**Battery vacuum lifter for glass, 250 kg**

**Who needs it**
- Glazing contractors who set panes by crane on building sites. They own the lifters and repair them in their own workshops.

**What it must do**
- Hang from a crane hook and lift panes of up to 250 kg and 30 mm thickness, gripped up to 50 mm off centre.
- Smallest pane: 950 x 430 mm.
- Turn the pane without end and lock it at least every 90 degrees. Tilt it from upright to flat and lock it at least every 30 degrees. One person at the pane does both.
- Work an 8-hour shift on one charge.

**Safety**
- EN 13155, with a proof load of twice the rating and no permanent set.
- Hold twice the rated load at a friction of 0.5, also after any one leak.
- Hold the pane for 5 minutes after a loss of power.
- Warn by light and sound when the hold weakens; the sound must also work with the main supply gone.
- No single careless movement may release the pane.

**Fits with**
- Hooks of 1 to 2 t, which need an opening 50 mm wide.
- Our extension arms: 38 mm square spigots on 280 mm centres, 12 mm lock pins 868 mm apart, self-sealing air couplings of nominal bore 5. A 500 kg rating with these arms is planned.

**Limits, pane upright**
- 1050 mm wide, 950 mm high, 230 mm from the glass to the front, 45 kg.
- Rain, dust and rough transport.

**Upkeep**
- Pads, filters and battery are changed with ordinary hand tools.

**Volume and maker**
- 300 a year.
- We are a lifting-equipment firm with cutting, forming, welding, machining and assembly. Outside suppliers cover castings, forgings, mouldings, extrusions, coatings, electronics and pneumatics.

## Design

**What has to hold the glass**

250 kg is 2.45 kN. An upright pane hangs on friction alone, so that case sizes the pads. I take -60 kPa as the lowest vacuum at which anyone may lift.

Any one leak must leave the pane held, so there are two separate circuits, each with its own tank, valve and pads. Four round pads in a row on a 950 mm pane could be about 215 mm across, or 363 cm² each. Two of them give 2 x 0.0363 x 60,000 x 0.5 = 2.18 kN, and the pane drops. Upright ovals use the height as well. At 388 x 180 mm each covers 629 cm² and pulls 3.77 kN. Four hold 7.5 kN in shear, 3.1 times the load; two hold 1.5 times.

Twice the load on two pads would need 817 cm² each. Such ovals, with the turning joint between them, would fill the smallest pane to its edges and leave no room to place the lifter. I keep the 180 mm pads and carry the shortfall to the check.

The outer pair is one circuit and the inner pair the other. If left and right were the circuits, a leak would leave the pane hanging from a point 243 mm off its middle.

**Turning without end**

Endless rotation decides where everything sits. A pump or battery on the crane side would need air or current to cross a rotating joint. So pump, tanks, valves, battery and alarms all ride on the turning frame, and no hose or wire crosses a joint.

The extension arms fix two lines of square tube, 280 mm apart. I use 44.45 mm tube with 2.8 mm walls, whose 38.85 mm bore takes the spigots. Each circuit also needs a reserve. A separate 0.9 litre bottle of 60 mm diameter would be 320 mm long, with brackets to carry it. Instead the middle of each line is a closed tube, 76.2 x 44.45 mm and 337 mm long inside, which holds 0.92 litre and is also the beam.

**Tilt and rotation by hand**

The tilt axis lies 79 mm in front of the middle of a 30 mm pane and 29 mm above the rotation axis. Upright, the moment is 2.45 kN x 79 mm = 194 N m. Flat and 50 mm off centre it is again 79 mm; the worst position between gives about 200 N m. A geared motor for that needs a reducer, a brake and more battery, and its failure stops the job. A person at the pane's edge, 1 m from the axis, needs 200 N. I choose hands and sprung latches.

The tilt latch is a 12.7 mm bar across two 8 mm cheeks with five notches, 22.5 degrees apart but for the last, which lies at 86. The notch flanks act 65 mm from the pivot, so the bar takes 200/0.065 = 3.1 kN, half on each cheek unless the pane hangs to one side. With 11.6 mm between the middles of side plate and cheek, it bends at 1.55 kN x 11.6 mm / 201 mm³ = 89 MPa. The slots are arcs about the lever's shaft, so the load can't cam the bar out. Ramps before the three middle notches let a falling bar drop in.

For rotation, a 14 mm plunger nose enters one of eight holes on a 58 mm radius. A pane 50 mm off centre puts 123 N m on it, or 2.1 kN. The spindle is 24.9 mm alloy steel in a bronze bush. Upright, the pane acts 64 mm from the bush's middle: 157 N m / 1517 mm³ = 104 MPa. An acetal plate keeps flange and index plate apart, with its screw heads 2 mm under the sliding face.

**From socket to hook**

An upright pane needs the hook near its own plane, a flat one needs it over the arm. The eye therefore pins in two settings, 42 degrees apart. Over the arm, the hook still stands about 40 mm beside a flat pane's middle, and a last notch at 90 degrees would leave the pane almost 4 degrees off level. That notch therefore lies at 86: the hook is then 46 mm beside the load's centre of gravity and 650 mm above it, and hanging adds the missing atan(46/650) = 4 degrees. The arm plugs in and is held by one ball-lock pin, so the lifter packs small.

With 40 kg of lifter, the hook carries 2.84 kN. At the socket's mouth the load line passes 125 mm from the arm's axis, which gives about 355 N m. The 34.9 mm square tube with 4 mm wall sees about 88 MPa, and about 105 with the pane 50 mm to one side. The planned 500 kg decides the wall: at a centred proof load of twice that, 4 mm gives about 320 MPa and 3 mm about 400, against a yield of 355. The arm presses forward at the mouth, so the socket's front is 6.35 mm and tabbed into the sides.

**How it is made at 300 a year**

This volume doesn't repay casting tools for the structure. Frame, head and arm are sawn tube and laser-cut plate in S355, with the frame's folded sheet and end walls in S235, all welded in jigs. Closed tanks and fine threads suit zinc plating, so the frame's tubes have drain holes for the bath and the tanks are plugged. The arm is hot-dipped and has a vent in its cap. Bores and reamed seats are finished after welding. Covers and ducts are 1.5 mm painted sheet. Spindle, tilt pin, eye pin and plunger are turned from 42CrMo4. The pads do repay a mould, at 1200 a year: EPDM is moulded round an aluminium plate and keyed through 16 holes.

**Air, current and alarms**

One 12 V diaphragm pump draws through two check valves. A switch on each tank starts it at -66 kPa and stops it at -73. Two hand slide valves move together on one yoke, and a sprung knob must be pulled before the yoke lifts; so release takes two actions, and a power loss can't cause it. Pump, valves, gauges, switches, couplings and the 7 Ah battery are catalogue parts that a contractor can reorder. Hoses are 6 mm, black for one circuit and blue for the other. They cross between the boxes behind two ducts, held in saddles.

The buzzer is fed from ahead of the main switch, or from a 9 V cell. While the vacuum is low or the power is off, only a reed switch that sees the yoke at release silences it.

**Assembly and service**

The welded frame is leak-tested, plated, then fitted with spindle, trays and valve. Pads, pump, control box and battery follow, then hoses, ducts, covers and handles. The head is built aside, slid on the spindle and set with a castle nut. The arm plugs in last. With four screws out, a cover lifts off; for the left one the frame is first turned until that end hangs down, clear of the turn lever's grip. The filter bowls then unscrew toward the front, and the pad bolts are clear of the pump and control box.

**Check against the brief**

The model that follows doesn't have the two new sets of pads, the tilt damper and the thicker metal for 500 kg yet; both sets of pads, the damper and the misses of upright and flat hold up its release.

- 250 kg and proof load: met by calculation with the pane centred, not yet shown 50 mm off it. Doubled, with the pane centred, the arm has 176 MPa, the eye about 200 and the latch bar 178. The index plate, which I estimate at 120 MPa at the rating, doubles to 240, against a yield of 355. Off centre the arm has 2 x 105 = 210, but the latch bar and the index plate have still to be worked out there. Every lifter is proof-loaded.
- Twice the load at friction 0.5: met with both circuits, 3.1 centred and 2.5 on the harder-loaded outer pad with the pane 50 mm off centre. **Missed after a leak**: 1.5 centred, and about 1.15 on the harder-loaded inner pad with the pane 50 mm off centre. Factor 2 needs a friction of 0.65 centred and 0.87 off centre. Heavy panes must get a second set of pads, 629 x 2/1.15 = 1,094 cm² each, shaped to stay within 950 mm of height and 45 kg; narrow heavy panes are a question for the buyer. Each circuit is tested alone at twice the rated load. EN 13155 as a whole is still to be tested, with this shortfall on the table.
- Smallest pane: met near its centre, **missed 50 mm off it**. The pads span 862 x 388 mm, which leaves 44 mm at each end and 21 mm above and below, so this pane can't be taken 50 mm off centre. The pads for light panes must shrink to 320 x 160 mm, 457 cm², which is enough up to 250 x 457/1,094 = 104 kg, and must be marked with that limit. With this pane 50 mm off centre they end 475 - 50 - 421 = 4 mm from its edge, so their seal there is to be tested. With the lip as it is, their plate would end 48 mm from its middle line, where the key holes reach 49, so lip, plate and holes have still to be worked out.
- Turning and tilting: the locks are met, every 45 and at most 22.5 degrees. Truly upright is missed by about 6 degrees, as below. Truly flat is met with the eye over the arm and the pane centred, and missed by about 4 degrees with it 50 mm off centre. **Missed in one lift** from upright to flat, by about 6 degrees centred and up to 10 off centre, as the eye can't be re-pinned under load; from flat to upright the miss is about 13. Whether one person manages a rated pane is to be tested.
- 5 minutes without power: to be tested. From -66 to -60 kPa a tank allows a leak of 11 cm³ of free air a minute.
- Shift: to be tested. With the pump running a tenth of the time, 0.1 A x 8 h + 3.6 A x 0.8 h = 3.7 Ah of 7.
- Two-action release: met. Alarm: to be tested, with the main supply cut, as it then rests on the relay board and its 9 V cell.
- Hook: met, 51 mm. Extension arms: met as drawn, 38.85 mm bores for 38 mm spigots and pins 868 mm apart; the tube's tolerances and inner seam can use up that play, so each bore must be gauged before welding.
- 500 kg: not ready. At twice 500 kg the arm stays below yield only with the load centred; 50 mm off, it has about 320 x 105/88 = 380 MPa. The eye's ring and the index plate pass yield too. All three need thicker metal first, and the socket has still to be worked out.
- Size: met, 947 mm wide, 852 high, and 197 from glass to front with the tilt lever drawn; the heavy pads aren't shown to fit the 950. As ovals 180 mm wide they would be 646 high and make it 649 + 323 = 972, and even square ends would leave 953, so wider pads, with squarer ends or a wider spacing, must be worked out. Mass: 40 kg as modelled; whether the larger pads and the damper fit into the 5 kg left is still to be worked out.
- Rain, dust and rough transport: to be tested. The control box is IP66.
- Hand tools: met, with hex keys of 4 mm for the covers and 3 mm for the battery strap, a 13 mm spanner for the pads and a socket spanner for the filter bowls.

Three weak spots remain. A rated pane hangs about 6 degrees off plumb, because the eye stops short of the glass plane. Over the glass it would hit tall panes, so the manual has the lower edge pushed outward by hand as the pane is set; 1.5 m below the hook that takes 2.84 kN x 68 mm / 1.5 m = 129 N. A flat one is level only with the eye over the arm and if gripped at its centre: 50 mm off it, the load's centre of gravity moves 50 x 250/290 = 43 mm, and the pane lies about 4 degrees off. The eye can't be re-pinned under load. A pane laid flat with the eye still set for upright has the hook 25 mm to the other side of the centre of gravity; that takes off atan(25/650) = 2 degrees, and the pane stops about 6 short of flat. One raised from flat with the eye over the arm has the hook 139 mm beside the centre of gravity and 608 mm above it, so it hangs about 13 degrees off plumb and needs a push of about 260 N. A first notch some 6 degrees before upright, and an eye that can be shifted under load, must be worked out before release, or the buyer asked whether these angles will do. And with the latch fully loaded, the lever needs about 2 x 3.1 kN x 0.2 x 35/127 = 340 N, so the operator must first take the moment off at the pane's edge. If it slips from the hand, the pane swings free, so a damper must slow the tilt; its force and its room beside the cheeks have to be worked out, and it adds weight.

design.py (build123d, millimetres) builds the pieces and their assembly, and ends with product, the parts list, where each made piece names the folder of its shop programs. Its other words: bodies: what moves as one, the first standing still; joins: how the copies of a body hold; joints: a tree, each at 0 in the pose drawn; after: joints that move first; holds_by: the pair that keeps a setting, or hand, or load; stops: copies that meet at the end of a range; loops: pins that close a linkage; springs: their two ends; cables: drawn only; order: each copy with the way it comes from, and how far; show: about six seconds of the product at work; stands: false if it is held, hung or bolted down; mounted: what a wall, door or bench holds; comes_out: pulls right out; along: threaded on before the wire is fixed; bends: pressed aside as the other moves; carries: the load of its use; yearly: how many are made in a year; spec: the ratings, loads, sizes and flows of such a product; tools: tool points with their payload. Part 1 of 3:

FILE: design.py
"""Battery vacuum lifter for glass, 250 kg: four oval pads on two circuits, turned and tilted by hand."""

import math

from build123d import *

# Places are measured from the rotation axis: x along the rails, y from the covers' face toward the glass, z up.

RIGHT, LEFT, BACK, FRONT, UP, DOWN = (1, 0, 0), (-1, 0, 0), (0, 1, 0), (0, -1, 0), (0, 0, 1), (0, 0, -1)
SIDES = (1, -1)
ON_FLOOR = (Align.CENTER, Align.CENTER, Align.MIN)

# Stock sheet and plate
T_COVER, T_THIN, T_SHEET, T_STRAP, T_LINK, T_PLATE, T_HEAVY = 1.52, 1.9, 3.04, 4.76, 6.35, 7.94, 9.53
# Pipe thread to ISO 228: diameter, pitch
G18 = (9.728, 0.907)
STUD = 7  # thread length of the G1/8 fittings, which go in with sealant
LEAD_IN = 0.5  # chamfer at the mouth of a reamed or bored seat

# Frame: its tubes and plates are the shop's nearest inch sizes
# It holds closed tanks and fine threads, so it is zinc plated, where the arm is dipped
RAIL, RAIL_WALL, RAIL_R = 44.45, 2.8, 3.2  # the bore takes an extension's 38 mm spigot
RAIL_Z, RAIL_END, FRAME_BACK = 140, 457, 77
RAIL_IN, RAIL_OUT = RAIL_Z - RAIL / 2, RAIL_Z + RAIL / 2
RAIL_Y, RAIL_FRONT = FRAME_BACK - RAIL / 2, FRAME_BACK - RAIL
TANK_DEPTH, TANK_END = 76.2, 175  # the closed middle of each rail is a 0.9 litre vacuum tank
TANK_Y = FRAME_BACK - TANK_DEPTH / 2
TANK_PORT_Y, TANK_PORT_Z = 17, 133  # one port in each cap; the drain is in the back wall, outside the boxes
PIN_X, PIN_D, PIN_HOLE, PIN_LENGTH, PIN_KNOB = 434, 11.95, 12.3, 66, 41  # 12 mm ball-lock pins
RAIL_GRIP, ARM_GRIP = 45, 52
HUB_HEIGHT = RAIL_OUT + PIN_KNOB
VENT_AT, VENT_D = 12, 10  # drain for the zinc bath
RIVET_NUT, RIVET_BORE = (7, 10, 1, 9.5), 3.5  # M5: hole, collar, collar's thickness, length as set; depth without thread
INDEX_Y, INDEX_HALF, INDEX_R, INDEX_HOLE, INDEX_COUNT = 65, 92, 58, 14.29, 8
WALL_X, WALL_FRONT = 405, 2.2
STRIP_LIP, STRIP_SINK = 22, 0.2  # the strip's edge meets the rail's rounded corner
STRIP_X = (TANK_END + WALL_X) / 2

# Pads and carriers
PAD_X = (-341, -146, 146, 341)
PAD_LENGTH, PAD_WIDTH = 388, 180
PAD_Y, PLATE_R, PAD_SKIN, PAD_FACE, PAD_TREAD, PAD_LIP = 84, 58, 2, 12, 2, 19  # 5 mm are free behind a pad, and its lip stands 5 mm proud
PAD_RUN = PAD_LENGTH - PAD_WIDTH
PAD_BOLTS = [(sx * 22, sz * 92) for sx in SIDES for sz in SIDES]
PAD_PORT, PAD_WINDOW = 98, (72, 222, 10)
PAD_KEY_D, PAD_KEY_R = 10, 44  # holes through which the rubber joins its face to its back
TREAD_PITCH, TREAD_BAR = 28, (84, 12)  # the tread keeps the glass off the port
SLEEVE_D, SLEEVE_LENGTH, CUSHION_D, CUSHION_T = 11.112, 14.5, 24, 12
CARRIER_Y = PAD_Y - SLEEVE_LENGTH  # inside of the web
CARRIER_WIDTH, CARRIER_HIGH, CARRIER_LOW, CARRIER_WINDOW = 84, 23, 16, (48, 136, 8)
MOUNT_X, MOUNT_Z = 31, 74  # pump and control box
MOUNT_HOLES = [(sx * MOUNT_X, sz * MOUNT_Z) for sx in SIDES for sz in SIDES]

# Covers, ducts and handles
COVER_END, COVER_HALF, COVER_RETURN, COVER_NOTCH = 411, 162, 12, (176, 116.5)
RECESS_X, RECESS_Z, RECESS_LEAN, RECESS_DEPTH = 105, 75, 26, 62
COVER_SCREW_X, COVER_SCREW_Z = (195, 385), 150
DUCT_Y, DUCT_HALF, DUCT_SCREW = 20, 97, (66, 64)
SADDLE_SCREW, SADDLE, SADDLE_FOOT = (68, 92), (6, 27, 42), 12  # keeps hoses and wires off the ducts' edges
NAME_PLATE = (338, 38, 0.5)
HANDLE_D, HANDLE_WALL, HANDLE_R = 19.05, 1.5, 56
HANDLE_X, HANDLE_Y, HANDLE_Z, HANDLE_START = 464, 3, 172.3, 177
TAB_X, TAB_Y, TAB_WIDTH = (STRIP_X - 100, STRIP_X + 100), 22, 22
TAB_FRONT = HANDLE_Y + math.sqrt((HANDLE_D / 2) ** 2 - (HANDLE_Z - RAIL_OUT - T_SHEET) ** 2)

# Instruments: x, z
GAUGE_X, GAUGE_Z, GAUGE_SCREW_R = 326, 62, 38.5
GREEN_LAMP, RED_LAMP, BUZZER, METER = (382, 61), (-382, 59), (-346, 85), (-336, 30)
BUZZER_SCREW_Z, BUZZER_SCREW, BUZZER_FACE = 7, (2, 4), 4
GAUGE_D, METER_D, BUZZER_D, LAMP_D = 63, 52, 30, 22  # standard panel sizes
GAUGE_SCREWS = [(GAUGE_X + GAUGE_SCREW_R * math.sin(math.radians(a)), s * GAUGE_Z + GAUGE_SCREW_R * math.cos(math.radians(a))) for s in SIDES for a in (0, 120, 240)]
# On the end walls: y, z
COUPLING_Y, COUPLING_Z, COUPLING_D = 42, 86, 14
MAIN_SWITCH, SOCKET, SOCKET_D = (44, -40), (48, 56), 16
CLIP_SCREWS = [(20, s * 73) for s in SIDES]
HOSE_CLIP = (9, 10, 2)  # inside the wall: reach, width, thickness of its foot

# Double slide valve
VALVE_X, VALVE_Y, VALVE_TRAVEL = 423, (43, 69), 17
VALVE_MID = sum(VALVE_Y) / 2
BLOCK, BLOCK_Z, BLOCK_CHAMFER = (28, 48, 20), (38, -43), 3
BLOCK_X = WALL_X + T_SHEET + BLOCK[0] / 2
BOSS_D, BOSS_H, BLOCK_SCREW = 13, 3.3, (54, 5.5)  # bosses reach through the wall, so that the fittings seal on the block
FITTING_X = WALL_X + T_SHEET - BOSS_H
BLOCK_SCREWS = [(BLOCK_SCREW[0], z + s * BLOCK_SCREW[1]) for z in BLOCK_Z for s in SIDES]
SEAL_T, STEM_D, SLIDE_D = 1, 15, 22
STEM_LOW, STEM_HIGH = BLOCK_Z[1] + BLOCK[2] / 2 + SEAL_T, BLOCK_Z[0] - BLOCK[2] / 2 - SEAL_T
SLIDE_LENGTH = STEM_HIGH - STEM_LOW - VALVE_TRAVEL
YOKE, YOKE_CHAMFER, THUMB = (27, 53, 36), 6, (19, 20, 16)
YOKE_LOW = STEM_LOW + SLIDE_LENGTH - YOKE[2]
THUMB_HOLE, YOKE_PIN_Z, YOKE_PIN, YOKE_PIN_SINK = (5, 8), 29.5, (2.5, 24), 6
SLIDE_NECK, SLIDE_HOLE = (19.5, 8.5), SLIDE_D + 0.1  # the sleeves lie between a shoulder in the yoke and the lock rod's collar
ROD_X, ROD_D, ROD_LENGTH, ROD_COLLAR, ROD_SPIGOT = 416.5, 7, 36, 11, (4.5, 11)
LOCK_THREAD, LOCK_TRAVEL, LOCK_HOLE = 14, 6, 4.8  # the knob's pin stands 4 mm deep, with play, in a cross hole of the rod
MAGNET, MAGNET_Z, REED = (6, 3), 8, (8, 16)  # at release, a magnet in the yoke stands before a reed switch in the wall
REED_SPOT = (VALVE_MID, YOKE_LOW + MAGNET_Z + VALVE_TRAVEL)

# Trays and what stands on them
TRAY_X, TRAY_Y, TRAY_WIDTH, TRAY_SIDE, TRAY_END = 243, 72.5, 102, 14, 30
TRAY_HALF = RAIL_IN - RIVET_NUT[2]
TRAY_SCREW_X = (TRAY_X - 30, TRAY_X + 30)
BATTERY = (94, 151, 65)  # standard 12 V 7 Ah block
STRAP_WIDTH, STRAP_FOOT, FOAM, FOAM_SQUEEZE = 70, 22, (66, 130, 5), 1.5
STRAP_SCREWS = [(sx * 22, sz * 90) for sx in SIDES for sz in SIDES]
MANIFOLD_X, MANIFOLD, MANIFOLD_START, HOSE_Y = 216, (25.4, 44.45, 86), 8, 42
FILTER_Z, SWITCH_Z, GAUGE_PORT_Z, BRANCH_Z = 20, 52, 65, 78  # a socket spanner reaches each filter's bowl from the front
MANIFOLD_SCREW_Z, MANIFOLD_BORE = (25, 68), 8.3
BOBBIN, PUMP_INLET = 8, (36, 39)  # the inlet from the carrier's middle: x, z

# Control box and relay board
BOX, BOX_WALL, BOX_LID, BOX_CORNER, BOX_BOSS = (75, 130, 60), 3, 6, 12, 4
LID_SCREWS = [(sx * (BOX[0] / 2 - 5), sz * (BOX[1] / 2 - 5)) for sx in SIDES for sz in SIDES]
GASKET, GASKET_GROOVE = (1.4, 2), (1.8, 1.6)  # width and height
ENTRY_Y, ENTRY_D, ENTRY_R = 31, 25, 7.5  # a membrane for six cables in each end
BOARD, BOARD_CORNER = (66, 121, 1.6), 11
BOARD_HOLES = [(sx * 28, sz * 44) for sx in SIDES for sz in SIDES]
VH, XH = (3.96, 0, 8.5, 16.5), (2.5, 2.4, 5.8, 9.8)  # JST plugs, mated: pitch, length over the poles, depth, height
# Piece, series, poles and place. Only J5 and J6 fit each other's header, and they may be swapped.
PLUGS = {
    "J1": ("Power plug", VH, 2, (-16, 39)),  # battery
    "J2": ("Switch plug", VH, 3, (-14, -38)),  # main switch
    "J3": ("Signal plug", XH, 2, (-9.5, 30)),  # charger
    "J4": ("Pump plug", VH, 4, (15, -39)),
    "J5": ("Sensor plug", XH, 4, (-2, 39)),  # pump switch and vacuum switch of the outer circuit
    "J6": ("Sensor plug", XH, 4, (-0.5, -39)),  # those of the inner circuit
    "J7": ("Cover plug", XH, 6, (14, 39)),  # voltmeter, red lamp, buzzer
    "J8": ("Lamp plug", XH, 5, (23.2, -25)),  # green lamp, reed switch
}

# Rotation joint
WEAR_T, WEAR_ALLOWANCE = 6, 2  # the screws' heads lie this far under the sliding face
WEAR_SCREWS = [(sx * x, z) for x, z in ((19, -54), (9, 54)) for sx in SIDES]  # the upper pair lies between the socket's sides
FLANGE_BACK = INDEX_Y - WEAR_T
FLANGE_FRONT = FLANGE_BACK - T_PLATE
FLANGE_OUTLINE, FLANGE_R = [(44, -55), (44, 55), (30, 67), (-30, 67), (-72, 17), (-72, -17), (-30, -67), (30, -67)], 12
JOURNAL, BUSH_SEAT, BUSH_COLLAR, BUSH_LENGTH, END_PLAY = 25, 32, 35, 20, 0.15
SPINDLE_HEAD, SPINDLE_SCREW_R, SPINDLE_THREAD = (56, 6), 21, (20, 1.5, 28)  # head and screws
THRUST_Y, THRUST_T = FLANGE_BACK - BUSH_LENGTH - END_PLAY, T_SHEET
SHOULDER_Y = FLANGE_BACK - BUSH_LENGTH + 1.2  # inside the bush: the castle nut sets the end play, in steps of 0.25
CASTLE_H, CASTLE_SLOT = 22, 6
LOCK_PIN_Y = THRUST_Y - THRUST_T - CASTLE_H + CASTLE_SLOT / 2
PLUNGER_NOSE, PLUNGER_BODY, PLUNGER_NECK, PLUNGER_TRAVEL = (14, 7), (16, 21), (12, 26), 8  # diameter and length
GUIDE_AF, GUIDE_LIP = 22.225, 3
GUIDE_THREAD, GUIDE_RELIEF = (20, 1), (18.5, 2)  # the guide is screwed into the flange: diameter and pitch; diameter and width
GUIDE_LENGTH = PLUNGER_BODY[1] + PLUNGER_TRAVEL + GUIDE_LIP - WEAR_T
TURN_SHAFT, CRANK_POST, CHEEK_POST = (24, -27), (2, -4), (2, 67)  # y, z
TURN_ANGLE = math.degrees(math.atan2(PLUNGER_TRAVEL, -TURN_SHAFT[1]))
LEVER_D, LEVER_R, LEVER_SEAT, LEVER_HOLE, GRIP = 9.525, 15, 9.6, 9.8, (12.7, 50)
TURN_LEVER = [(46, *TURN_SHAFT), (-64, *TURN_SHAFT), (-88, -56, 16), (-147, -56, 16)]
CRANK_X, LEVER_BOSS, SPRING_PIN = -44.5, 9, (3, 18)

# Tilt joint
PIVOT, PIVOT_D, TILT_BUSH = (FLANGE_FRONT - 17, 29), 14, (18, 24, 3.2)  # bush: seat, collar, collar's thickness
SOCKET_X, CHEEK_X, LINK_X = 17.9, 29.5, 38.6  # inner faces
CHEEK_OUT = CHEEK_X + T_PLATE
QUADRANT_R, NOTCHES = 78, (0, 22.5, 45, 67.5, 86)  # at the last one, with the eye over the arm, hanging from the hook adds the 4 degrees to flat
RAMP_LENGTH, RAMP_FOOT = 8, 8  # lets a falling bar into the next notch: degrees of rim, and of the lever at its foot
HEEL_CLEAR, TOE, TOE_R, TILT_END = 0.8, 44, 4, 88  # the socket passes the last notch, then its toe meets the flange this far from the pivot
TILT_SHAFT, LATCH, LATCH_D, LATCH_END_D, LATCH_SLOT, LATCH_ANGLE = (-51, 61), (-19.5, 75.5), 12.7, 9, 13.4, 26
CHEEK_SLOTS = [((8, 19, 4.5), (-6, 7, 5.5)), ((24, 10, 3.5), (16, -12, 6))]
TILT_LEVER = [(48, *TILT_SHAFT), (-61, *TILT_SHAFT), (-61, -36, 187), (-124, -36, 187)]
SPRING_D, SPRING_WIRE, SPRING_FREE, SPRING_COILS, POST_D = 10.5, 1.6, 64, 29, 5  # 3.3 N/mm; lengths are taken over the hooks
SPRING_HOOK = (POST_D + SPRING_WIRE) / 2  # from a spring's end to the middle of its post
SPRING_LENGTH = math.dist(LATCH, PIVOT) + 2 * SPRING_HOOK
TILT_SPRING_X, TURN_SPRING_X = 53, -59

# Arm and eye
ARM, ARM_R, ARM_Y, ARM_LOW, ARM_HIGH = 34.925, 4.5, -40, 108, 524
ARM_WALL, SOCKET_WALL = 4, T_LINK  # the arm and the socket's front also carry the 500 kg of the lifter with its extensions
ARM_TOP = ARM_HIGH + T_SHEET
SOCKET_TOP, SOCKET_BACK, ARM_PIN_Z = 181, -10, 153
ARM_PIN_Y = ARM_Y + 2  # off the tube's middle, so that the pin goes in only when the eye leans toward the glass
SOCKET_LOW, SOCKET_FLOOR = ARM_LOW - 0.2, 22  # the arm stands on a ledge of this depth while it is pinned
SOCKET_TAB, SOCKET_TAB_Z = 10, (124, 165)
SOCKET_FRONT = ARM_Y - SOCKET_X
LUG_X, EYE_BOLT, EYE_PIN, EYE_SWING = 5.25, (-7, 519), (-9, 558), 42
LUG_OUT = LUG_X + T_LINK
LUG_PIN_HOLE = 12.7  # the eye pin passes both lugs by hand, once they are welded and dipped
EYE_RANGE = [-141.5, 50.5]  # with its pin drawn, the eye swings until it meets the arm
EYE_SLEEVE, EYE_HOLE, LUG_HOLE = (10.3, 12.7), 13, 13.2  # a sleeve on the bolt goes through both lugs, and the eye swings on it
EYE_CENTRE, EYE_R, EYE_OPENING, EYE_TAIL, EYE_EDGE = (34, 609), 39.5, 25.5, (21, 580, 11), 2
EYE_PIN_HEAD, EYE_PIN_LENGTH, COTTER_X, COTTER_D, COTTER_DRAW = (22, 10), 40, 16.5, 3, 60
EYE_PIN_DRAW = EYE_PIN_LENGTH + 5
LANYARD_D, LANYARD_END, FERRULE = 2, (COTTER_X, EYE_PIN[0] - 34.5, EYE_PIN[1] - 9), (6, 9)

HOSE_D, HOSE_GRIP = 6, 12  # and how deep it goes into a fitting
STRAIGHT, ELBOW, REACH, CHECK, FILTER, TANK_TEE, PUMP_TEE, SWITCH = 20, 8.5, 18, 30, 42, (30, 15.5), 14, 40  # where hose or cable leaves each kind of fitting


def at(x, y, z, way=UP, across=None):
    """A place on the lifter: the piece's z axis points along way, its x axis along across."""
    return Location(Plane((x, y, z + HUB_HEIGHT), across or (BACK if way[0] else RIGHT), way))


def swung(point, centre, angle):
    p = Vector(point[0] - centre[0], point[1] - centre[1]).rotate(Axis.Z, angle)
    return (centre[0] + p.X, centre[1] + p.Y)


def turned(profile):
    """A solid of revolution about z from (radius, z) corners."""
    with BuildPart() as part:
        with BuildSketch(Plane.XZ):
            with BuildLine():
                Polyline(*profile, close=True)
            make_face()
        revolve(axis=Axis.Z)
    return part.part


def outline(corners):
    """A face from corners (x, y) or (x, y, radius)."""
    with BuildSketch() as sketch:
        with BuildLine():
            Polyline(*[c[:2] for c in corners], close=True)
        make_face()
        for x, y, r in (c for c in corners if len(c) > 2):
            fillet(sketch.vertices().sort_by_distance((x, y, 0))[0], r)
    face = sketch.face()
    return face if face.normal_at().Z > 0 else -face


def belt(*circles):
    """The face inside a belt that runs anticlockwise round circles (x, y, radius); one of negative radius presses it in."""
    spans = []
    for (x0, y0, r0), (x1, y1, r1) in zip(circles, circles[1:] + circles[:1]):
        a = math.atan2(y1 - y0, x1 - x0) - math.acos((r0 - r1) / math.hypot(x1 - x0, y1 - y0))
        spans.append((a, (x0 + r0 * math.cos(a), y0 + r0 * math.sin(a)), (x1 + r1 * math.cos(a), y1 + r1 * math.sin(a))))
    with BuildSketch() as sketch:
        with BuildLine():
            for (a, start, end), (_, following, _) in zip(spans, spans[1:] + spans[:1]):
                Line(start, end)
                TangentArc(end, following, tangent=(-math.sin(a), math.cos(a)))
        make_face()
    return sketch.face()


def folded(points, t):
    """Section of sheet bent at a radius of its thickness: points run along one face, the metal lies to their left."""
    points = [Vector(p) for p in points]
    ways = [(b - a).normalized() for a, b in zip(points, points[1:])]
    near, far = [], []
    for p, u, v in zip(points, ways[:1] + ways, ways + ways[-1:]):
        q, turn = p + (u + v).rotate(Axis.Z, 90) * (t / (1 + u.dot(v))), u.cross(v).Z
        radii = [(), ()] if abs(turn) < 1e-6 else [(2 * t,), (t,)] if turn > 0 else [(t,), (2 * t,)]
        near.append((p.X, p.Y, *radii[0]))
        far.append((q.X, q.Y, *radii[1]))
    return outline(near + far[::-1])


def bent(points, d, radius, wall=0):
    """Round rod or tube bent through corners."""
    with BuildPart() as part:
        with BuildLine() as path:
            FilletPolyline(*points, radius=radius)
        with BuildSketch(Plane(points[0], z_dir=Vector(points[1]) - Vector(points[0]))):
            Circle(d / 2)
            if wall:
                Circle(d / 2 - wall, mode=Mode.SUBTRACT)
        sweep(path=path.wire())
    return part.part


def pierce(plane, spots, d, depth=None):
    """Holes in the part being built: through all, or depth into the plane."""
    with BuildSketch(plane, mode=Mode.PRIVATE) as holes:
        with Locations(*spots):
            Circle(d / 2)
    extrude(holes.sketch, amount=-depth if depth else 500, both=not depth, mode=Mode.SUBTRACT)


def bore(point, way, d, depth):
    """A drilled blind hole with its point, to subtract."""
    return Plane(point, z_dir=way).location * turned([(0, 0), (d / 2, 0), (d / 2, depth), (0, depth + 0.3 * d)])


def tapped(point, way, d, drill, depth, thread_depth):
    """A blind tapped hole, to subtract."""
    return [bore(point, way, drill, depth), Plane(point, z_dir=way) * Solid.make_cylinder(d / 2, thread_depth)]


def seat(spot, d, t, below=True, above=True):
    """A reamed or bored hole through a plate, with its lead-ins, to subtract."""
    r = d / 2
    low = [(r + LEAD_IN, 0), (r, LEAD_IN)] if below else [(r, 0)]
    high = [(r, t - LEAD_IN), (r + LEAD_IN, t)] if above else [(r, t)]
    return Pos(*spot) * turned([(0, 0), *low, *high, (0, t)])


def hexagon(af, z0, z1):
    """Hexagon with its corners chamfered, as on a nut."""
    corner = af / math.sqrt(3)
    drop = (corner - af / 2) * 0.6
    with BuildPart() as part:
        with BuildSketch(Plane.XY.offset(z0)):
            RegularPolygon(corner, 6)
        extrude(amount=z1 - z0)
        add(turned([(0, z0), (af / 2 - 0.05, z0), (corner + 0.05, z0 + drop), (corner + 0.05, z1 - drop), (af / 2 - 0.05, z1), (0, z1)]), mode=Mode.INTERSECT)
    return part.part


def ring(inside, outside, high):
    with BuildPart() as part:
        with BuildSketch():
            Circle(outside / 2)
            Circle(inside / 2, mode=Mode.SUBTRACT)
        extrude(amount=high)
    return part.part


def box_tube(w, h, wall, r, length):
    with BuildPart() as part:
        with BuildSketch():
            RectangleRounded(w, h, r)
            RectangleRounded(w - 2 * wall, h - 2 * wall, r - wall, mode=Mode.SUBTRACT)
        extrude(amount=length)
    return part.part


# ---------------------------------------------------------------- frame

TANK_LENGTH = 2 * (TANK_END - T_LINK)
TANK_PORT = [(TANK_PORT_Y - TANK_Y, TANK_PORT_Z - RAIL_Z)]


def make_tank():
    with BuildPart() as part:
        add(box_tube(TANK_DEPTH, RAIL, RAIL_WALL, RAIL_R, TANK_LENGTH))
        pierce(Plane.YZ.offset(TANK_DEPTH / 2), [(0, TANK_LENGTH / 2)], G18[0], 2 * RAIL_WALL)
    return part.part


def make_tank_cap():
    with BuildPart() as part:
        with BuildSketch():
            RectangleRounded(TANK_DEPTH, RAIL, RAIL_R)
        extrude(amount=T_LINK)
        pierce(Plane.XY, TANK_PORT, G18[0])
    return part.part


def make_rail():
    with BuildPart() as part:
        add(box_tube(RAIL, RAIL, RAIL_WALL, RAIL_R, RAIL_END - TANK_END))
        pierce(Plane.XZ, [(0, PIN_X - TANK_END)], PIN_HOLE)
        pierce(Plane.XZ.offset(RAIL / 2), [(0, x - TANK_END) for x in TRAY_SCREW_X], RIVET_NUT[0], 2 * RAIL_WALL)
        pierce(Plane.XZ.offset(RAIL / 2), [(0, VENT_AT)], VENT_D, 2 * RAIL_WALL)
    return part.part


INDEX_SPOTS = [swung((INDEX_R, 0), (0, 0), 360 * k / INDEX_COUNT) for k in range(INDEX_COUNT)]
SPINDLE_SCREWS = [swung((SPINDLE_SCREW_R, 0), (0, 0), 45 + 90 * k) for k in range(4)]
DUCT_SCREWS = [(sx * DUCT_SCREW[0], sz * DUCT_SCREW[1]) for sz in SIDES for sx in SIDES]
SADDLE_SCREWS = [(sx * SADDLE_SCREW[0], sz * SADDLE_SCREW[1]) for sz in SIDES for sx in SIDES]


def make_index_plate():
    with BuildPart() as part:
        Box(2 * INDEX_HALF, 2 * RAIL_IN, T_PLATE, align=ON_FLOOR)
        add([seat((0, 0), JOURNAL, T_PLATE, above=False), *[seat(p, INDEX_HOLE, T_PLATE, below=False) for p in INDEX_SPOTS]], mode=Mode.SUBTRACT)
        pierce(Plane.XY, SPINDLE_SCREWS, 6)
        pierce(Plane.XY, DUCT_SCREWS + SADDLE_SCREWS, 5)
    return part.part


def make_carrier():
    half = CARRIER_WIDTH / 2
    with BuildPart() as part:
        with BuildSketch(Plane.XZ):
            add(folded([(-half, CARRIER_HIGH), (-half, 0), (half, 0), (half, CARRIER_HIGH)], T_SHEET))
        extrude(amount=RAIL_IN, both=True)
        with BuildSketch(Plane.YZ):
            add(outline([(-82, CARRIER_HIGH), (-72, CARRIER_LOW), (72, CARRIER_LOW), (82, CARRIER_HIGH)]))
        extrude(amount=half, both=True, mode=Mode.SUBTRACT)
        with BuildSketch():
            RectangleRounded(*CARRIER_WINDOW)
        extrude(amount=T_SHEET, mode=Mode.SUBTRACT)
        pierce(Plane.XY, PAD_BOLTS, 11.5)
        pierce(Plane.XY, [(0, s * PAD_PORT) for s in SIDES], 20)
        pierce(Plane.XY, MOUNT_HOLES, 3)
    return part.part


CLINCH = {5: (6.4, 8.7, 2), 6: (8.7, 11, 4)}  # self-clinching nuts: hole, body, height
STRIP_DEPTH = RAIL_FRONT + STRIP_SINK - T_COVER
STRIP_LIP_HOLES = [(x - STRIP_X, RAIL_OUT - COVER_SCREW_Z) for x in COVER_SCREW_X]
STRIP_WEB_HOLES = [(x - STRIP_X, TAB_Y - T_COVER) for x in TAB_X]


def make_side_strip():
    """Closes the box in front of a rail, and carries cover and handle"""
    with BuildPart() as part:
        with BuildSketch(Plane.YZ):
            add(folded([(0, STRIP_DEPTH), (0, 0), (STRIP_LIP, 0)], T_THIN))
        extrude(amount=WALL_X - STRIP_X, both=True)
        pierce(Plane.XY, STRIP_LIP_HOLES, CLINCH[6][0])
        pierce(Plane.XZ, STRIP_WEB_HOLES, CLINCH[6][0])
    return part.part


def end_wall(holes):
    with BuildPart() as part:
        with BuildSketch():
            upper = [(FRAME_BACK, RAIL_IN), (RAIL_FRONT, RAIL_IN), (RAIL_FRONT, RAIL_OUT), (WALL_FRONT, RAIL_OUT, 1)]
            add(outline(upper + [(c[0], -c[1], *c[2:]) for c in upper[::-1]]))
        extrude(amount=T_SHEET)
        for spots, d in [([(COUPLING_Y, s * COUPLING_Z) for s in SIDES], COUPLING_D), *holes]:
            pierce(Plane.XY, spots, d + 0.4)
    return part.part


def make_left_wall():
    return end_wall([([MAIN_SWITCH], LAMP_D), ([SOCKET], SOCKET_D)])


def make_right_wall():
    with BuildPart() as part:
        add(end_wall([([(VALVE_Y[0], z) for z in BLOCK_Z], BOSS_D + 0.2), (BLOCK_SCREWS + CLIP_SCREWS, 4), ([REED_SPOT], REED[0])]))
        with BuildSketch():  # the rear bosses lie in notches
            with Locations(*[(FRAME_BACK, z) for z in BLOCK_Z]):
                SlotCenterToCenter(2 * (FRAME_BACK - VALVE_Y[1]), BOSS_D + 0.6)
        extrude(amount=T_SHEET, mode=Mode.SUBTRACT)
    return part.part


# ---------------------------------------------------------------- pads

PAD_KEYS = [(sx * PAD_KEY_R, k * PAD_RUN / 4) for sx in SIDES for k in range(-2, 3)]
PAD_KEYS += [swung((PAD_KEY_R, s * PAD_RUN / 2), (0, s * PAD_RUN / 2), s * angle) for s in SIDES for angle in (45, 90, 135)]


def pad_blank():
    with BuildPart() as part:
        with BuildSketch():
            SlotCenterToCenter(PAD_RUN, 2 * PLATE_R, rotation=90)
        extrude(amount=T_HEAVY)
        pierce(Plane.XY, PAD_KEYS, PAD_KEY_D)
    return part.part


def make_pad_plate():
    with BuildPart() as part:
        add(pad_blank())
        pierce(Plane.XY, PAD_BOLTS, 8)
        pierce(Plane.XY, [(0, -PAD_PORT)], G18[0])
    return part.part


def oval(profile):
    """A (radius, z) section carried round the pad's oval."""
    with BuildPart() as part:
        with BuildSketch(Plane.XZ.offset(-PAD_RUN / 2)) as section:
            add(outline(profile))
        revolve(axis=Axis((0, PAD_RUN / 2, 0), UP), revolution_arc=180)
        extrude(section.sketch, amount=PAD_RUN / 2, dir=FRONT)
        mirror(about=Plane.YZ)
        mirror(about=Plane.XZ)
    return part.part


PAD_BACK = [(0, -PAD_SKIN), (PLATE_R + 5, -PAD_SKIN), (PAD_WIDTH / 2, PAD_LIP - 1.5)]
PAD_FRONT = [(PAD_WIDTH / 2 - 1.5, PAD_LIP), (PLATE_R + 10, PAD_FACE - 2), (PLATE_R + 4, PAD_FACE), (0, PAD_FACE)]


def make_pad_rubber():
    with BuildPart() as part:
        add(oval(PAD_BACK + PAD_FRONT))
        with BuildSketch(Plane.XY.offset(PAD_FACE)):
            with GridLocations(0, TREAD_PITCH, 1, 11):
                SlotOverall(*TREAD_BAR)
        extrude(amount=PAD_TREAD)
        add(pad_blank(), mode=Mode.SUBTRACT)
        with BuildSketch():
            RectangleRounded(*PAD_WINDOW)
        extrude(amount=-PAD_SKIN, mode=Mode.SUBTRACT)
        pierce(Plane.XY, [(0, -PAD_PORT)], G18[0])
    return part.part


def make_pad_sleeve():
    return ring(8.5, SLEEVE_D, SLEEVE_LENGTH)


def make_pad_cushion():
    return ring(11.3, CUSHION_D, CUSHION_T)


# ---------------------------------------------------------------- covers and handles


def cover(holes):
    """A cover, lying on its face: z points into the box."""
    lean = math.radians(RECESS_LEAN)
    foot = (RECESS_X - RECESS_DEPTH * math.tan(lean), RECESS_DEPTH)
    wall = Plane((RECESS_X, 0, 0), (-math.sin(lean), 0, math.cos(lean)), (math.cos(lean), 0, math.sin(lean)))
    with BuildPart() as part:
        with BuildSketch(Plane.XZ):
            add(folded([foot, (RECESS_X, 0), (COVER_END, 0), (COVER_END, COVER_RETURN)], T_COVER))
        extrude(amount=COVER_HALF, both=True)
        with BuildSketch():
            with Locations(*[(0, s * (COVER_NOTCH[1] + 50)) for s in SIDES]):
                RectangleRounded(2 * COVER_NOTCH[0], 100, 1)
        extrude(amount=100, mode=Mode.SUBTRACT)
        with BuildSketch(wall):  # openings of the ducts
            with Locations(*[((DUCT_Y - 1) / math.cos(lean) + 50, s * (RECESS_Z - 0.5 + 50)) for s in SIDES]):
                RectangleRounded(100, 100, 1)
        extrude(amount=2 * T_COVER, both=True, mode=Mode.SUBTRACT)
        for spots, d in [([(x, s * COVER_SCREW_Z) for x in COVER_SCREW_X for s in SIDES], 7), *holes]:
            pierce(Plane.XY, spots, d)
    return part.part


def make_right_cover():
    flip = lambda spots: [(x, -z) for x, z in spots]
    return cover([([(GAUGE_X, s * GAUGE_Z) for s in SIDES], GAUGE_D + 0.6), (flip(GAUGE_SCREWS), 3.4), (flip([GREEN_LAMP]), LAMP_D + 0.4)])


def make_left_cover():
    return cover([([(-x, z)], d + 0.4) for (x, z), d in ((METER, METER_D), (BUZZER, BUZZER_D), (RED_LAMP, LAMP_D))])


def make_duct():
    """A step between the boxes; hoses and wires cross behind it."""
    seat = INDEX_Y - T_COVER
    with BuildPart() as part:
        with BuildSketch(Plane.YZ):
            add(folded([(DUCT_Y, RAIL_IN - 0.5), (DUCT_Y, RECESS_Z), (seat, RECESS_Z), (seat, 48)], T_COVER))
        extrude(amount=DUCT_HALF, both=True)
        with BuildSketch(Plane.XZ.offset(-(seat - T_COVER))):  # two tabs are left
            Rectangle(4 * DUCT_HALF, 4 * RAIL_IN)
            for s in SIDES:
                add(outline([(s * 50, 90), (s * 50, 63, 4), (s * 65, 48, 4), (s * 80, 48), (s * 80, 90)]), mode=Mode.SUBTRACT)
        extrude(amount=-3 * T_COVER, mode=Mode.SUBTRACT)
        pierce(Plane.XZ, DUCT_SCREWS[:2], 5.5)
    return part.part


def make_name_plate():
    with BuildPart() as part:
        with BuildSketch():
            RectangleRounded(*NAME_PLATE[:2], 1)
        extrude(amount=NAME_PLATE[2])
    return part.part


HANDLE_PATH = [(0, HANDLE_Z, 0), (HANDLE_X - HANDLE_START, HANDLE_Z, 0), (HANDLE_X - HANDLE_START, -HANDLE_Z, 0), (0, -HANDLE_Z, 0)]


def make_handle():
    return bent(HANDLE_PATH, HANDLE_D, HANDLE_R, HANDLE_WALL)


def make_handle_tab():
    half, front = TAB_WIDTH / 2, TAB_FRONT - TAB_Y
    with BuildPart() as part:
        with BuildSketch():
            add(outline([(-half, front), (half, front), (half, 9, 8), (-half, 9, 8)]))
        extrude(amount=T_SHEET)
        pierce(Plane.XY, [(0, 0)], 7)
    return part.part


# ---------------------------------------------------------------- inside the boxes


def tray(spots, d):
    half, clear = TRAY_WIDTH / 2, 2 * T_THIN
    with BuildPart() as part:
        with BuildSketch(Plane.XZ):
            add(folded([(-half, TRAY_SIDE), (-half, 0), (half, 0), (half, TRAY_SIDE)], T_THIN))
        extrude(amount=TRAY_HALF - 2 * clear, both=True)
        with BuildSketch(Plane.YZ):
            add(folded([(-TRAY_HALF, TRAY_END), (-TRAY_HALF, 0), (TRAY_HALF, 0), (TRAY_HALF, TRAY_END)], T_THIN))
        extrude(amount=half - 2 * clear, both=True)
        pierce(Plane.XZ, [(x - TRAY_X, TRAY_Y + T_THIN - RAIL_Y) for x in TRAY_SCREW_X], 6)
        pierce(Plane.XY, spots, d)
    return part.part


def make_battery_tray():
    return tray(STRAP_SCREWS, CLINCH[5][0])


def make_manifold_tray():
    return tray([(MANIFOLD_X - TRAY_X, s * z) for s in SIDES for z in MANIFOLD_SCREW_Z], 5.5)


def make_battery_strap():
    half, high = BATTERY[1] / 2 + 0.8, BATTERY[2] + FOAM[2] - FOAM_SQUEEZE
    with BuildPart() as part:
        with BuildSketch(Plane.YZ):
            add(folded([(-half - STRAP_FOOT, 0), (-half, 0), (-half, high), (half, high), (half, 0), (half + STRAP_FOOT, 0)], T_COVER))
        extrude(amount=STRAP_WIDTH / 2, both=True)
        pierce(Plane.XY, STRAP_SCREWS, 5.5)
    return part.part


def make_battery_foam():
    with BuildPart() as part:
        with BuildSketch():
            RectangleRounded(*FOAM[:2], 5)
        extrude(amount=FOAM[2])
    return part.part


def manifold_holes(hand):
    """Mouth and way of each port, then of each screw hole. The bar lies along z, its seat at y = 0; hand -1 mirrors it."""
    w, h, length = MANIFOLD
    y = HOSE_Y - TRAY_Y
    ports = [((hand * w / 2, y, z - MANIFOLD_START), (-hand, 0, 0)) for z in (FILTER_Z, SWITCH_Z, BRANCH_Z)]
    ports += [((-hand * w / 2, y, BRANCH_Z - MANIFOLD_START), (hand, 0, 0)), ((0, -h, GAUGE_PORT_Z - MANIFOLD_START), BACK), ((0, y, length), DOWN)]
    return ports, [((0, 0, z - MANIFOLD_START), FRONT) for z in MANIFOLD_SCREW_Z]


PORT_DRILL, PORT_TAP, PORT_DEPTH = 8.8, 8.4, 12
MANIFOLD_DEPTH, MANIFOLD_TAP = MANIFOLD[2] - FILTER_Z + MANIFOLD_START, (15, 12)  # drill and thread for the screws


def manifold(hand):
    ports, screws = manifold_holes(hand)
    with BuildPart() as part:
        Box(*MANIFOLD, align=(Align.CENTER, Align.MAX, Align.MIN))
        add(bore(*ports[-1], MANIFOLD_BORE, MANIFOLD_DEPTH), mode=Mode.SUBTRACT)
        for port in ports:
            add(tapped(*port, G18[0], PORT_DRILL, PORT_DEPTH, PORT_TAP), mode=Mode.SUBTRACT)
        for screw in screws:
            add(tapped(*screw, 5, 4.2, *MANIFOLD_TAP), mode=Mode.SUBTRACT)
    return part.part


def make_upper_manifold():
    return manifold(1)


def make_lower_manifold():
    return manifold(-1)


def make_board():
    with BuildPart() as part:
        extrude(outline(chamfered(*BOARD[:2], BOARD_CORNER, BOARD_CORNER)), amount=BOARD[2])
        pierce(Plane.XY, BOARD_HOLES, 3.2)
        pierce(Plane.XY, [(x + (k - (poles - 1) / 2) * VH[0], y) for _, series, poles, (x, y) in PLUGS.values() if series == VH for k in range(poles)], 1.7)  # pins of the JST VH headers
    return part.part


# ---------------------------------------------------------------- double slide valve

BANJO_SPOTS = [(VALVE_X - BLOCK_X, y - VALVE_MID) for y in VALVE_Y]
ROD_SPOT, BANJO_HOLE, ROD_HOLE = (ROD_X - BLOCK_X, 0), 10, ROD_D + 0.2
BLOCK_PORT, BLOCK_TAP = (16, PORT_TAP), (9.5, 8)  # depth of drill and thread
KNOB_PORT = (LOCK_THREAD + 3.5, LOCK_THREAD + 1.5)
BLOCK_PORTS = [(FITTING_X - BLOCK_X, y, 0) for _, y in BANJO_SPOTS]
BLOCK_TAPS = [(-BLOCK[0] / 2, BLOCK_SCREW[0] - VALVE_MID, s * BLOCK_SCREW[1]) for s in SIDES]


def chamfered(w, d, c, near=0):
    """A rectangle with its corners toward +x chamfered by c, and the others by near."""
    left = [(-w / 2 + near, d / 2), (-w / 2, d / 2 - near), (-w / 2, -d / 2 + near), (-w / 2 + near, -d / 2)] if near else [(-w / 2, d / 2), (-w / 2, -d / 2)]
    return left + [(w / 2 - c, -d / 2), (w / 2, -d / 2 + c), (w / 2, d / 2 - c), (w / 2 - c, d / 2)]


def make_pad_block():
    w, d, h = BLOCK
    with BuildPart() as part:
        extrude(outline(chamfered(w, d, BLOCK_CHAMFER)), amount=h / 2, both=True)
        pierce(Plane.XY, BANJO_SPOTS, BANJO_HOLE)
        with BuildSketch(Plane.YZ.offset(-w / 2)):
            with Locations(*[port[1:] for port in BLOCK_PORTS]):
                Circle(BOSS_D / 2)
        extrude(amount=-BOSS_H)
        for port in BLOCK_PORTS:
            add(tapped(port, RIGHT, G18[0], PORT_DRILL, *BLOCK_PORT), mode=Mode.SUBTRACT)
        for mouth in BLOCK_TAPS:
            add(tapped(mouth, RIGHT, 4, 3.3, *BLOCK_TAP), mode=Mode.SUBTRACT)
    return part.part


def make_tank_block():
    w = BLOCK[0]
    with BuildPart() as part:
        add(make_pad_block())
        with Locations(Plane((*ROD_SPOT, -BLOCK[2] / 2), z_dir=DOWN)):  # takes the rod's collar at release
            CounterSinkHole(ROD_HOLE / 2, ROD_COLLAR / 2, counter_sink_angle=90)
        add(tapped((w / 2, 0, 0), LEFT, 8, 6.8, *KNOB_PORT), mode=Mode.SUBTRACT)
    return part.part


YOKE_BORES = [(0, y - VALVE_MID) for y in VALVE_Y]
THUMB_LOW = 3
YOKE_BODY = chamfered(*YOKE[:2], YOKE_CHAMFER, YOKE_CHAMFER)
THUMB_SIDE = [(YOKE[0] / 2, THUMB[1] / 2, 6), (YOKE[0] / 2 + THUMB[0], THUMB[1] / 2, 3)]  # the root's radius
YOKE_WITH_THUMB = YOKE_BODY[:6] + [(x, -y, r) for x, y, r in THUMB_SIDE] + THUMB_SIDE[::-1] + YOKE_BODY[6:]
YOKE_SHOULDER, YOKE_NECK = SLIDE_NECK[1] + YOKE[2] - SLIDE_LENGTH, SLIDE_NECK[0] + 0.5
YOKE_ROD, YOKE_ROD_DEPTH = (ROD_X - VALVE_X, 0), ROD_SPIGOT[1] + 1
YOKE_POCKETS = [((YOKE[0] / 2 + THUMB[0], 0, THUMB_LOW + THUMB[2] / 2), LEFT, *THUMB_HOLE), ((-YOKE[0] / 2, 0, MAGNET_Z), RIGHT, MAGNET[0] + 0.1, MAGNET[1])]


def make_yoke():
    w, _, h = YOKE
    with BuildPart() as part:
        extrude(outline(YOKE_BODY), amount=h)
        with BuildSketch(Plane.XY.offset(THUMB_LOW)):
            add(outline(YOKE_WITH_THUMB))
        extrude(amount=THUMB[2])
        pierce(Plane.XY, YOKE_BORES, YOKE_NECK)
        add([Pos(0, 0, YOKE_SHOULDER) * seat(p, SLIDE_HOLE, h - YOKE_SHOULDER, below=False) for p in YOKE_BORES], mode=Mode.SUBTRACT)
        add([bore((*YOKE_ROD, h), DOWN, ROD_SPIGOT[0], YOKE_ROD_DEPTH), *[bore(*pocket) for pocket in YOKE_POCKETS]], mode=Mode.SUBTRACT)
        with Locations(Plane((w / 2, 0, YOKE_PIN_Z), z_dir=RIGHT)):
            CounterSinkHole(YOKE_PIN[0] / 2, YOKE_PIN_SINK / 2, counter_sink_angle=90)
    return part.part


ROD_HOLES = [BLOCK_Z[0] - YOKE_LOW - YOKE[2] - lift for lift in (VALVE_TRAVEL, 0)]  # for release and for suction
ROD_PIN_Z = YOKE_PIN_Z - YOKE[2]


def make_lock_rod():
    r, collar, spigot, foot = ROD_D / 2, ROD_COLLAR / 2, (ROD_SPIGOT[0] - RUN_CLEAR) / 2, -ROD_SPIGOT[1]
    with BuildPart() as part:
        add(turned([(0, foot), (spigot - 0.4, foot), (spigot, foot + 0.4), (spigot, 0), (collar, 0), (collar, 0.7), (r, 0.7 + collar - r), (r, ROD_LENGTH - 0.8), (r - 0.8, ROD_LENGTH), (0, ROD_LENGTH)]))
        pierce(Plane.YZ, [(0, z) for z in ROD_HOLES], LOCK_HOLE)
        pierce(Plane.YZ, [(0, ROD_PIN_Z)], YOKE_PIN[0])
    return part.part


# ---------------------------------------------------------------- rotation joint

SPINDLE_BACK = INDEX_Y + T_PLATE
JOURNAL_LENGTH = SPINDLE_BACK - SHOULDER_Y
SPINDLE_LENGTH = JOURNAL_LENGTH + SPINDLE_THREAD[2]
RUN_CLEAR, PRESS, BUSH_CLEAR = 0.04, 0.05, 0.09  # pressing closes a bush's bore by about 0.04; bushes and plunger are greased
WEAR_HOLE, WEAR_SINK = 5.5, 11.2 + 2 * WEAR_ALLOWANCE  # for an ISO 10642 M5 head


def make_spindle():
    head, j, t = SPINDLE_HEAD[0] / 2, (JOURNAL - BUSH_CLEAR) / 2, SPINDLE_THREAD[0] / 2
    with BuildPart() as part:
        add(turned([(0, -SPINDLE_HEAD[1]), (head - 0.5, -SPINDLE_HEAD[1]), (head, 0.5 - SPINDLE_HEAD[1]), (head, 0), (j, 0), (j, JOURNAL_LENGTH - 0.5), (j - 0.5, JOURNAL_LENGTH),
                    (t, JOURNAL_LENGTH), (t, SPINDLE_LENGTH - 1.2), (t - 1.2, SPINDLE_LENGTH), (0, SPINDLE_LENGTH)]))
        pierce(Plane.XY, SPINDLE_SCREWS, 6.6)
        pierce(Plane.XZ, [(0, SPINDLE_BACK - LOCK_PIN_Y)], 4)
    return part.part


def make_flange():
    with BuildPart() as part:
        extrude(outline([(*c, FLANGE_R) for c in FLANGE_OUTLINE]), amount=T_PLATE)
        add(seat((0, 0), BUSH_SEAT, T_PLATE, below=False), mode=Mode.SUBTRACT)
        pierce(Plane.XY, [(-INDEX_R, 0)], GUIDE_THREAD[0])
        pierce(Plane.XY, WEAR_SCREWS, WEAR_HOLE)
    return part.part


def make_wear_plate():
    with BuildPart() as part:
        extrude(outline([(*c, FLANGE_R) for c in FLANGE_OUTLINE]), amount=WEAR_T)
        pierce(Plane.XY, [(0, 0)], JOURNAL + 1)
        pierce(Plane.XY, [(-INDEX_R, 0)], PLUNGER_BODY[0] + 1)
        with Locations(*[Plane(spot, z_dir=DOWN) for spot in WEAR_SCREWS]):
            CounterSinkHole(WEAR_HOLE / 2, WEAR_SINK / 2, counter_sink_angle=90)
    return part.part


def bush(inside, seat, collar, seat_length, length):
    i, s, c = inside / 2, (seat + PRESS) / 2, collar / 2
    return turned([(i + 0.4, 0), (s - 0.4, 0), (s, 0.8), (s, seat_length), (c, seat_length), (c, length - 0.3), (c - 0.3, length), (i + 0.4, length), (i, length - 0.4), (i, 0.4)])


def make_hub_bush():
    return bush(JOURNAL, BUSH_SEAT, BUSH_COLLAR, T_PLATE - 0.3, BUSH_LENGTH - 0.3)


def make_thrust_washer():
    return ring(SPINDLE_THREAD[0] + 0.5, BUSH_COLLAR, THRUST_T)


GUIDE_SEAT_LENGTH, GUIDE_BORE, GUIDE_CONE, PLUNGER_PIN_SEAT = T_PLATE, 12.3, 11, 4.97
GUIDE_THREAD_END, GUIDE_CHAMFER = GUIDE_SEAT_LENGTH - GUIDE_RELIEF[1], 0.7


def make_plunger_guide():
    s, relief, i, lip = GUIDE_THREAD[0] / 2, GUIDE_RELIEF[0] / 2, PLUNGER_BODY[0] / 2, GUIDE_BORE / 2
    with BuildPart() as part:
        with BuildSketch():
            RegularPolygon(GUIDE_AF / 2, 6, major_radius=False)
        extrude(amount=GUIDE_LENGTH)
        add(turned([(i + 0.4, 0), (s - GUIDE_CHAMFER, 0), (s, GUIDE_CHAMFER), (s, GUIDE_THREAD_END), (relief, GUIDE_THREAD_END), (relief, GUIDE_SEAT_LENGTH),
                    (GUIDE_CONE + 4, GUIDE_SEAT_LENGTH), (GUIDE_CONE + 4, GUIDE_LENGTH - 4), (GUIDE_CONE, GUIDE_LENGTH), (lip, GUIDE_LENGTH),
                    (lip, GUIDE_LENGTH - GUIDE_LIP), (i, GUIDE_LENGTH - GUIDE_LIP), (i, 0.4)]), mode=Mode.INTERSECT)
    return part.part


def make_plunger():
    nose, body, neck = PLUNGER_NOSE[0] / 2, (PLUNGER_BODY[0] - BUSH_CLEAR) / 2, PLUNGER_NECK[0] / 2
    end = PLUNGER_BODY[1] + PLUNGER_NECK[1]
    with BuildPart() as part:
        add(turned([(0, -PLUNGER_NOSE[1]), (nose - 1, -PLUNGER_NOSE[1]), (nose, 1 - PLUNGER_NOSE[1]), (nose, 0), (body, 0), (body, PLUNGER_BODY[1] - 0.4), (body - 0.4, PLUNGER_BODY[1]),
                    (neck, PLUNGER_BODY[1]), (neck, end - 0.8), (neck - 0.8, end), (0, end)]))
        pierce(Plane.YZ, [(0, INDEX_Y - TURN_SHAFT[0])], PLUNGER_PIN_SEAT)
    return part.part


def lever(path):
    """Built about the end of its shaft."""
    return bent([tuple(Vector(p) - Vector(path[0])) for p in path], LEVER_D, LEVER_R)


def cross_hole(x, way, d=SPRING_PIN[0]):
    return Plane(Vector(x, 0, 0) - Vector(0, *way) * 10, z_dir=(0, *way)) * Solid.make_cylinder(d / 2, 20)


CRANK_PIN_WAY = (1, 0)
TURN_PINS_X = (CRANK_X - T_LINK / 2, CHEEK_OUT + 4.2)
LATCH_WAY = (Vector(LATCH) - Vector(TILT_SHAFT)).normalized()
LINK_PIN_WAY = (-LATCH_WAY.Y, LATCH_WAY.X)
LINK_LENGTH = math.dist(LATCH, TILT_SHAFT)
TILT_PINS_X = [s * (LINK_X + T_LINK / 2) for s in SIDES]


def make_turn_lever():
    with BuildPart() as part:
        add(lever(TURN_LEVER))
        add([cross_hole(x - TURN_LEVER[0][0], CRANK_PIN_WAY) for x in TURN_PINS_X], mode=Mode.SUBTRACT)
    return part.part

CRANK_POST_SPOT = (CRANK_POST[0] - TURN_SHAFT[0], CRANK_POST[1] - TURN_SHAFT[1])
CRANK_SLOT = ((0, 0.6 - TURN_SHAFT[1]), 7.2, 5.2)


def make_crank():
    with BuildPart() as part:
        with BuildSketch():
            add(belt((0, 0, LEVER_BOSS), (0, 1 - TURN_SHAFT[1], 7.5), (*CRANK_POST_SPOT, 7)))
            with Locations(CRANK_SLOT[0]):
                SlotOverall(*CRANK_SLOT[1:], rotation=90, mode=Mode.SUBTRACT)
        extrude(amount=T_LINK)
        add(seat((0, 0), LEVER_SEAT, T_LINK), mode=Mode.SUBTRACT)
        pierce(Plane.XY, [CRANK_POST_SPOT], POST_D)
        pierce(Plane.YZ, [(0, T_LINK / 2)], SPRING_PIN[0])
    return part.part


CRANK_SPACER, LINK_SPACER, NOSE_SLEEVE = -CRANK_X - CHEEK_OUT - 0.2, LINK_X - SOCKET_X - T_PLATE - 0.3, 2 * SOCKET_X - 0.8
SPACER_TUBE = (9.7, 12.7)


def make_crank_spacer():
    """Its chamfer leads it in beside the cheek."""
    i, r = SPACER_TUBE[0] / 2, SPACER_TUBE[1] / 2
    return turned([(i, 0), (r, 0), (r, CRANK_SPACER - LEAD_IN), (r - LEAD_IN, CRANK_SPACER), (i, CRANK_SPACER)])


def make_link_spacer():
    return ring(*SPACER_TUBE, LINK_SPACER)


def make_nose_sleeve():
    return ring(*SPACER_TUBE, NOSE_SLEEVE)


def make_spring():
    with BuildPart() as part:
        add(ring(SPRING_D - 2 * SPRING_WIRE, SPRING_D, SPRING_LENGTH))
        pierce(Plane.XZ, [(0, SPRING_HOOK), (0, SPRING_LENGTH - SPRING_HOOK)], POST_D)
    return part.part


# ---------------------------------------------------------------- tilt joint


def latch_slot(start, end, turn=0):
    """The way of the latch bar about the lever's shaft, so that its flanks can't cam the bar out; the socket is tilted by turn."""
    points = [swung(swung(LATCH, TILT_SHAFT, angle), PIVOT, turn) for angle in (start, (start + end) / 2, end)]
    with BuildSketch() as sketch:
        SlotArc(Edge.make_three_point_arc(*points), LATCH_SLOT)
    return sketch.sketch


def rim(angle, above=0):
    return swung((PIVOT[0] - QUADRANT_R - above, PIVOT[1]), PIVOT, angle)


def ramp(turn):
    """Falls from the rim to the upper flank of a notch."""
    flank = Vector(TILT_SHAFT) + LATCH_WAY * (LINK_LENGTH + LATCH_SLOT / 2)
    foot = swung(tuple(flank), TILT_SHAFT, RAMP_FOOT)
    angle = math.degrees(math.atan2(PIVOT[1] - foot[1], PIVOT[0] - foot[0]))
    corners = [foot, rim(angle - RAMP_LENGTH), rim(angle - RAMP_LENGTH, 3), rim(angle + 5, 3)]
    return outline([swung(p, PIVOT, turn) for p in corners])


def make_cheek():
    with BuildPart() as part:
        with BuildSketch():
            with BuildLine():
                ThreePointArc(rim(-41), rim(20), rim(90))
                Polyline(rim(90), (FLANGE_FRONT, PIVOT[1] - QUADRANT_R), (FLANGE_FRONT, 55), (17, 63), (8, 78), (-26, 110), (-34, 103), (-25, 92), rim(-41))
            make_face()
            for turn in NOTCHES:
                add(latch_slot(-2.5, LATCH_ANGLE + 6, turn), mode=Mode.SUBTRACT)
            for turn in NOTCHES[1:-1]:
                add(ramp(turn), mode=Mode.SUBTRACT)
            for ends in CHEEK_SLOTS:
                add(belt(*ends), mode=Mode.SUBTRACT)
        extrude(amount=T_PLATE)
        add(seat(PIVOT, PIVOT_D, T_PLATE), mode=Mode.SUBTRACT)
        pierce(Plane.XY, [TURN_SHAFT], LEVER_HOLE)
        pierce(Plane.XY, [CHEEK_POST], POST_D)
    return part.part


def make_socket_side():
    back, face = FLANGE_FRONT - HEEL_CLEAR, SOCKET_FRONT - SOCKET_WALL
    heel = back - PIVOT[0]
    toe = swung((FLANGE_FRONT, PIVOT[1] - TOE - TOE_R), PIVOT, -TILT_END)
    with BuildPart() as part:
        with BuildSketch():
            add(outline([(back, PIVOT[1] - heel, heel - 0.1), (back, 52, 3), (19, 67, 15), (SOCKET_BACK, 106, 15), (SOCKET_BACK, SOCKET_TOP, 3), (face, SOCKET_TOP, 1), (face, SOCKET_LOW),
                         (SOCKET_FRONT, SOCKET_LOW - SOCKET_WALL), (SOCKET_FRONT, 82, 30), (-62, 51, 9), (-15, 47.5, 7), (*toe, TOE_R), (PIVOT[0] - 1, PIVOT[1] - heel)]))
            add(latch_slot(0.5, LATCH_ANGLE - 0.5), mode=Mode.SUBTRACT)
            with Locations(*[(face, z) for z in SOCKET_TAB_Z]):
                Rectangle(2 * SOCKET_WALL, SOCKET_TAB + 0.4, mode=Mode.SUBTRACT)
        extrude(amount=T_PLATE)
        add(seat(PIVOT, TILT_BUSH[0], T_PLATE), mode=Mode.SUBTRACT)
        pierce(Plane.XY, [TILT_SHAFT], LEVER_HOLE)
        pierce(Plane.XY, [(ARM_PIN_Y, ARM_PIN_Z)], PIN_HOLE)
    return part.part


def make_socket_front():
    """Its tabs lie in the sides' notches."""
    with BuildPart() as part:
        with BuildSketch():
            Rectangle(2 * SOCKET_X, SOCKET_TOP - SOCKET_LOW, align=(Align.CENTER, Align.MIN))
            with Locations(*[(0, z - SOCKET_LOW) for z in SOCKET_TAB_Z]):
                Rectangle(2 * (SOCKET_X + T_PLATE), SOCKET_TAB)
        extrude(amount=SOCKET_WALL)
    return part.part


def socket_plate(length):
    with BuildPart() as part:
        Box(2 * SOCKET_X, length, T_STRAP, align=(Align.CENTER, Align.MIN, Align.MIN))
    return part.part


def make_socket_back():
    return socket_plate(SOCKET_TOP - SOCKET_LOW)


def make_socket_floor():
    return socket_plate(SOCKET_FLOOR)


def make_tilt_bush():
    return bush(PIVOT_D, *TILT_BUSH[:2], T_PLATE - 0.3, T_PLATE - 0.3 + TILT_BUSH[2])


TILT_PIN_HEAD, CLIP = (19, 3), (12, 23, 1.3)  # E-clip to DIN 6799: groove, outside, thickness
CLIP_AT = 2 * CHEEK_OUT + 0.6
TILT_PIN_LENGTH = CLIP_AT + 4.4
POST_TAP, POST_DRILL = 15, 18


def post_hole(z, way):
    return tapped((0, 0, z), way, POST_D, 4.2, POST_DRILL, POST_TAP)


def make_tilt_pin():
    r, head, g = (PIVOT_D - BUSH_CLEAR) / 2, TILT_PIN_HEAD[0] / 2, CLIP[0] / 2
    with BuildPart() as part:
        add(turned([(0, -TILT_PIN_HEAD[1]), (head - 0.5, -TILT_PIN_HEAD[1]), (head, 0.5 - TILT_PIN_HEAD[1]), (head, 0), (r, 0), (r, CLIP_AT), (g, CLIP_AT), (g, CLIP_AT + CLIP[2] + 0.05),
                    (r, CLIP_AT + CLIP[2] + 0.05), (r, TILT_PIN_LENGTH - 0.8), (r - 0.8, TILT_PIN_LENGTH), (0, TILT_PIN_LENGTH)]))
        add(post_hole(TILT_PIN_LENGTH, DOWN), mode=Mode.SUBTRACT)
    return part.part


BAR_HALF = LINK_X + T_LINK + 0.1


def make_latch_bar():
    r, e = LATCH_D / 2, (LATCH_END_D - RUN_CLEAR) / 2
    half = [(r, LINK_X - 0.5), (r - 0.4, LINK_X - 0.1), (e, LINK_X - 0.1), (e, BAR_HALF - 0.4), (e - 0.4, BAR_HALF), (0, BAR_HALF)]
    with BuildPart() as part:
        add(turned([(x, -z) for x, z in half[::-1]] + half))
        add(post_hole(BAR_HALF, DOWN), mode=Mode.SUBTRACT)
    return part.part
